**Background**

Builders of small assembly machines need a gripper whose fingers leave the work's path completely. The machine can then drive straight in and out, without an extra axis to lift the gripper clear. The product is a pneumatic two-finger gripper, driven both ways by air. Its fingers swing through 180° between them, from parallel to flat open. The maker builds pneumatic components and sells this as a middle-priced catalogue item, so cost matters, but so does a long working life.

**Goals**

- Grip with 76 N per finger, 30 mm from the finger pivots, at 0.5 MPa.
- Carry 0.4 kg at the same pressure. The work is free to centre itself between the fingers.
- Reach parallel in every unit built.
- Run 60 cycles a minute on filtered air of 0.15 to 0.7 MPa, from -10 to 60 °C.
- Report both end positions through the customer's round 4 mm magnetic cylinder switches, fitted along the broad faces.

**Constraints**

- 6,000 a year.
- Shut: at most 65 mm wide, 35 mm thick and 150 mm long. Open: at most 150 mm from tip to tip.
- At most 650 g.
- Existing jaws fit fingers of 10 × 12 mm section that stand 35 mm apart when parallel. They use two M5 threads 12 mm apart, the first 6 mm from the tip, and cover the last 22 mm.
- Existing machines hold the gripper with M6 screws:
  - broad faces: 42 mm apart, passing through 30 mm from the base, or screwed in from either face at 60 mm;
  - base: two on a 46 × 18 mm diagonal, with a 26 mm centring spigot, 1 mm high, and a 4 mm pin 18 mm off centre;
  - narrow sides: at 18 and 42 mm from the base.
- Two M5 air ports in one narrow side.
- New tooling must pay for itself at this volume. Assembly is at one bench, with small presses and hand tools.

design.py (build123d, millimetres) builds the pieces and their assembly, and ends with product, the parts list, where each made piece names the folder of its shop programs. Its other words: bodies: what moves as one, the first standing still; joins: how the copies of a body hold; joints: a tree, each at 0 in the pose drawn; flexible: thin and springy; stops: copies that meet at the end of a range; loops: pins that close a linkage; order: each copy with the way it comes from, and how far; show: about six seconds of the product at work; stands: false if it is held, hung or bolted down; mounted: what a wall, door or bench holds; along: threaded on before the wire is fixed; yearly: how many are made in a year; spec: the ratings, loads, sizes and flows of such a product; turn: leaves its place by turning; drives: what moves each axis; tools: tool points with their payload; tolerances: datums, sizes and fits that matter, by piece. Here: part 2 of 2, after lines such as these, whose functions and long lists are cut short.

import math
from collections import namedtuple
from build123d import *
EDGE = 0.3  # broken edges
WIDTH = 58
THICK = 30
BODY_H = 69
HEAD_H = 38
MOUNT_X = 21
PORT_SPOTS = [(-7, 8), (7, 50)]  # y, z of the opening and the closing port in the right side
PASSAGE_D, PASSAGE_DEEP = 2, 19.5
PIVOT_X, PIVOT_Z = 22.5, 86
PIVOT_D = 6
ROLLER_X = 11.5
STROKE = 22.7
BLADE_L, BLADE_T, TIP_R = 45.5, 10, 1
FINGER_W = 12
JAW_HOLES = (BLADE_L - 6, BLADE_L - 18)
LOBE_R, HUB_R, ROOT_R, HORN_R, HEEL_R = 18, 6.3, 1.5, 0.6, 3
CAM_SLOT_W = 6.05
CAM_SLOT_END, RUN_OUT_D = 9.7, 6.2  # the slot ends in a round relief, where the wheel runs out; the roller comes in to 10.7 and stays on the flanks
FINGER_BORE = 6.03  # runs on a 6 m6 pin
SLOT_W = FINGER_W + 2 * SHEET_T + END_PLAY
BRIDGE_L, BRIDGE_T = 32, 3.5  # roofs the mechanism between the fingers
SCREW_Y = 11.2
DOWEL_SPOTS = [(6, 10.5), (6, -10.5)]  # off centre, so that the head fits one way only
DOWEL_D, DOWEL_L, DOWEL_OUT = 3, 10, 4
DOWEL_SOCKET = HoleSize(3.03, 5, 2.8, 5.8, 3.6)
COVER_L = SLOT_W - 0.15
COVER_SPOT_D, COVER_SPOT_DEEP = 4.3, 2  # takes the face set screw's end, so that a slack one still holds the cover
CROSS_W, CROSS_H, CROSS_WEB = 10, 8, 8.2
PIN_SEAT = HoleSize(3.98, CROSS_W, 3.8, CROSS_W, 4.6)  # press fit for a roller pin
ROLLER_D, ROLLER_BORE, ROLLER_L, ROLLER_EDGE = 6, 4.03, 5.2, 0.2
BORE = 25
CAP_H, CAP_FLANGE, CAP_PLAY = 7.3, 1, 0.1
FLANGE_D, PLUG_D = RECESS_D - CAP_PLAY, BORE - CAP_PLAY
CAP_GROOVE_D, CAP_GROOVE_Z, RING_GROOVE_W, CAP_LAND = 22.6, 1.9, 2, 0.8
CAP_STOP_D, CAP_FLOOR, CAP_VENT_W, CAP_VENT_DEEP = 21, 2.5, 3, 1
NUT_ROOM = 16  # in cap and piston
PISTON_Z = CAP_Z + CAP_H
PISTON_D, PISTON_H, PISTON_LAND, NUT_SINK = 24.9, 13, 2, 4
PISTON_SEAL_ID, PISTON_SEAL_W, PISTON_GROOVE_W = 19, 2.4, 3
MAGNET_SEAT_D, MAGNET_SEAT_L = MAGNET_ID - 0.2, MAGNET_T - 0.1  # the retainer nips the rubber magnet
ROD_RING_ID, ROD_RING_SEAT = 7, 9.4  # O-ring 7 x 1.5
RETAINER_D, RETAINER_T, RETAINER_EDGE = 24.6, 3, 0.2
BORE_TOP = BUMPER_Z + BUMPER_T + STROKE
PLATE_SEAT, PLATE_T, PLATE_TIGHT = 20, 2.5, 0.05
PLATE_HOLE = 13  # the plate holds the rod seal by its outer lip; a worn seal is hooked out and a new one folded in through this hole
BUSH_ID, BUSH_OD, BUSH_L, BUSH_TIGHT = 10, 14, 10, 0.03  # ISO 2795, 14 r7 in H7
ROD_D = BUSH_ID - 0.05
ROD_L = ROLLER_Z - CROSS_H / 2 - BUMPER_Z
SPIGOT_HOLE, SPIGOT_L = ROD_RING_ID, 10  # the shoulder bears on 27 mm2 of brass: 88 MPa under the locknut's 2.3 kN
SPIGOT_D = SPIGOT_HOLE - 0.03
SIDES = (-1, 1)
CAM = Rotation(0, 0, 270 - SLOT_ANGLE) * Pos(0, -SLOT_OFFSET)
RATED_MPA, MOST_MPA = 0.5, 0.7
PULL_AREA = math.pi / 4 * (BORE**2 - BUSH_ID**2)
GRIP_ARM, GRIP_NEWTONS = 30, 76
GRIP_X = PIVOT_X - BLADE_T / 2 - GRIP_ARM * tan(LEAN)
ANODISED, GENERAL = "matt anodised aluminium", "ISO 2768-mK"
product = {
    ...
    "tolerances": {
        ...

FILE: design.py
        "Head": {"general": GENERAL, "datums": [[MOUNT_X, SCREW_Y, 0], [0, SLOT_W / 2, HEAD_H / 2]], "features": [
            *[{"at": [s * PIVOT_X, -SLOT_W / 2 - 1, PIVOT_Z - BODY_H], "d": PIVOT_D, "size": "H7", "position": 0.05} for s in SIDES],
            *[{"at": [x, y, DOWEL_D], "d": DOWEL_SOCKET.d, "size": "H7", "position": 0.03} for x, y in DOWEL_SPOTS],
            {"at": [0, -SLOT_W / 2, HEAD_H / 2], "place": 0.05}, {"at": [0, 0, HEAD_H - BRIDGE_T], "place": 0.1},
            *[{"at": [s * BRIDGE_L / 2, 0, HEAD_H - BRIDGE_T / 2], "place": 0.1} for s in SIDES]]},
        "Side cover": {"general": GENERAL, "datums": [[0, COVER_SPOT_D, -COVER_L / 2]], "features": [{"at": [0, COVER_SPOT_D, COVER_L / 2], "place": 0.05}]},
        "Piston rod": {"general": GENERAL, "datums": [[SPIGOT_HOLE / 2 + 0.6, 0, 0], [ROD_D / 2, 0, ROD_L / 2]], "features": [
            {"at": [ROD_D / 2, 0, ROD_L / 2], "size": "h6", "ra": 0.4},
            {"at": [SPIGOT_D / 2, 0, -SPIGOT_L / 2], "size": "h7", "position": 0.03, "ra": 0.8},
            {"at": [CROSS_WEB / 2 - 1, 0, ROD_L], "place": 0.05}]},
        **{name: {"general": GENERAL, "datums": [[0, r, 0]], "features": [{"at": [0, r, length], "place": 0.05}, *more]} for name, r, length, more in (
            ("Rear cap", CAP_STOP_D / 2 - 1, CAP_H, [{"at": [d / 2, 0, z], "size": "h9"} for d, z in (
                (FLANGE_D, CAP_FLANGE - EDGE), (PLUG_D, CAP_GROOVE_Z + RING_GROOVE_W + 0.2), (CAP_GROOVE_D, CAP_GROOVE_Z + 1))]),
            ("Magnet retainer", RETAINER_D / 3, RETAINER_T, [
                {"at": [SPIGOT_HOLE / 2, 0, RETAINER_T / 2], "size": "H9"}, {"at": [RETAINER_D / 2, 0, RETAINER_T / 2], "size": "h11"}]),
            ("Seal plate", (PLATE_HOLE + PLATE_SEAT) / 4, PLATE_T, [{"at": [(PLATE_SEAT + PLATE_TIGHT) / 2, 0, PLATE_T / 2], "size": "js6"}]))},
        "Piston": {"general": GENERAL, "datums": [[NUT_ROOM / 2 + 2, 0, 0], [SPIGOT_HOLE / 2, 0, PISTON_H / 2]], "features": [
            {"at": [SPIGOT_HOLE / 2, 0, PISTON_H / 2], "size": "H7"},
            *[{"at": [PISTON_D / 2, 0, z], "size": "h8", "position": 0.03, "ra": 0.8} for z in (PISTON_LAND / 2, PISTON_LAND + PISTON_GROOVE_W + 1)],
            {"at": [PISTON_SEAL_ID / 2, 0, PISTON_LAND + 1], "size": "js8"},
            {"at": [ROD_RING_SEAT / 2, 0, PISTON_H - RING_GROOVE_W / 2], "size": "H9"},
            {"at": [MAGNET_SEAT_D / 2, 0, PISTON_H - MAGNET_SEAT_L / 2], "size": "h11"},
            *[{"at": [d / 2 + 2, 0, z], "place": 0.05} for d, z in ((ROD_RING_SEAT, PISTON_H), (MAGNET_SEAT_D, PISTON_H - MAGNET_SEAT_L))]]},
        "Crosshead": {"general": GENERAL, "datums": [[CROSS_WEB / 2 - 1, 0, -CROSS_H / 2]], "features": [
            {"at": [s * ROLLER_X, CROSS_W / 2 - 1, 0], "d": PIN_SEAT.d, "size": "H7", "position": 0.08} for s in SIDES]},
        "Roller": {"general": GENERAL, "datums": [[(ROLLER_D + ROLLER_BORE) / 4, 0, 0], [ROLLER_BORE / 2, 0, ROLLER_L / 2]], "features": [
            {"at": [ROLLER_BORE / 2, 0, ROLLER_L / 2], "size": "H7", "ra": 0.4},
            {"at": [ROLLER_D / 2, 0, ROLLER_L / 2], "size": "h6", "position": 0.02, "ra": 0.4}]},
        "Finger": {"general": GENERAL, "datums": [[HUB_R - 2, 0, -FINGER_W / 2], [FINGER_BORE / 2, 0, 0], [-BLADE_T / 2, sum(JAW_HOLES) / 2, 0]], "features": [
            {"at": [FINGER_BORE / 2, 0, 0], "size": "H7", "ra": 0.4},
            {"at": [HUB_R - 2, 0, FINGER_W / 2], "place": 0.02},
            *[{"at": [s * BLADE_T / 2, sum(JAW_HOLES) / 2, 0], "place": 0.02} for s in SIDES],
            *[{"at": list((CAM * Pos(CAM_SLOT_END + 4, s * CAM_SLOT_W / 2)).position), "place": 0.015, "ra": 0.4} for s in SIDES]]},  # the cam slot's flanks
    },
    "stands": False,
    "mounted": ["Body-1"],
    "spec": {
        "size": [WIDTH, THICK, PIVOT_Z + BLADE_L],
        "grams": 560,
        "celsius": [-10, 60],
        "mates": [["Body-1", "M5"], ["Body-1", "M6"], ["Body-1", "holes 42"], ["Finger-1", "M5"], ["Finger-2", "M5"]],
        # the moment with the fingers parallel, where they grip; at mid-swing it falls to 1 N m
        "work": [{"drive": "piston", "by": "fluid", "out": name, "travel": 91.5, "newtons": GRIP_NEWTONS * GRIP_ARM, "rated": round(RATED_MPA * PULL_AREA)}
                 for name in ("left finger", "right finger")],
        "loads": [{"in": "Body-1", "bar": 10 * MOST_MPA},
                  *[{"on": on, "newtons": round(GRIP_NEWTONS * MOST_MPA / RATED_MPA), "way": [s, 0, 0], "at": [s * GRIP_X, 0, PIVOT_Z + GRIP_ARM]}
                    for s, on in zip(SIDES, ("Finger-1", "Finger-2"))]],
        "flows": [{"of": "air", "bar": 10 * MOST_MPA, "in": [WIDTH / 2 - 1, y, z], "out": [0, (BORE + BUSH_ID) / 4, room], "open": {"piston": STROKE / 2}, "bore": PASSAGE_D - 0.5}
                  for (y, z), room in zip(PORT_SPOTS, (PISTON_Z + 3, BORE_TOP - 3))],
    },
}
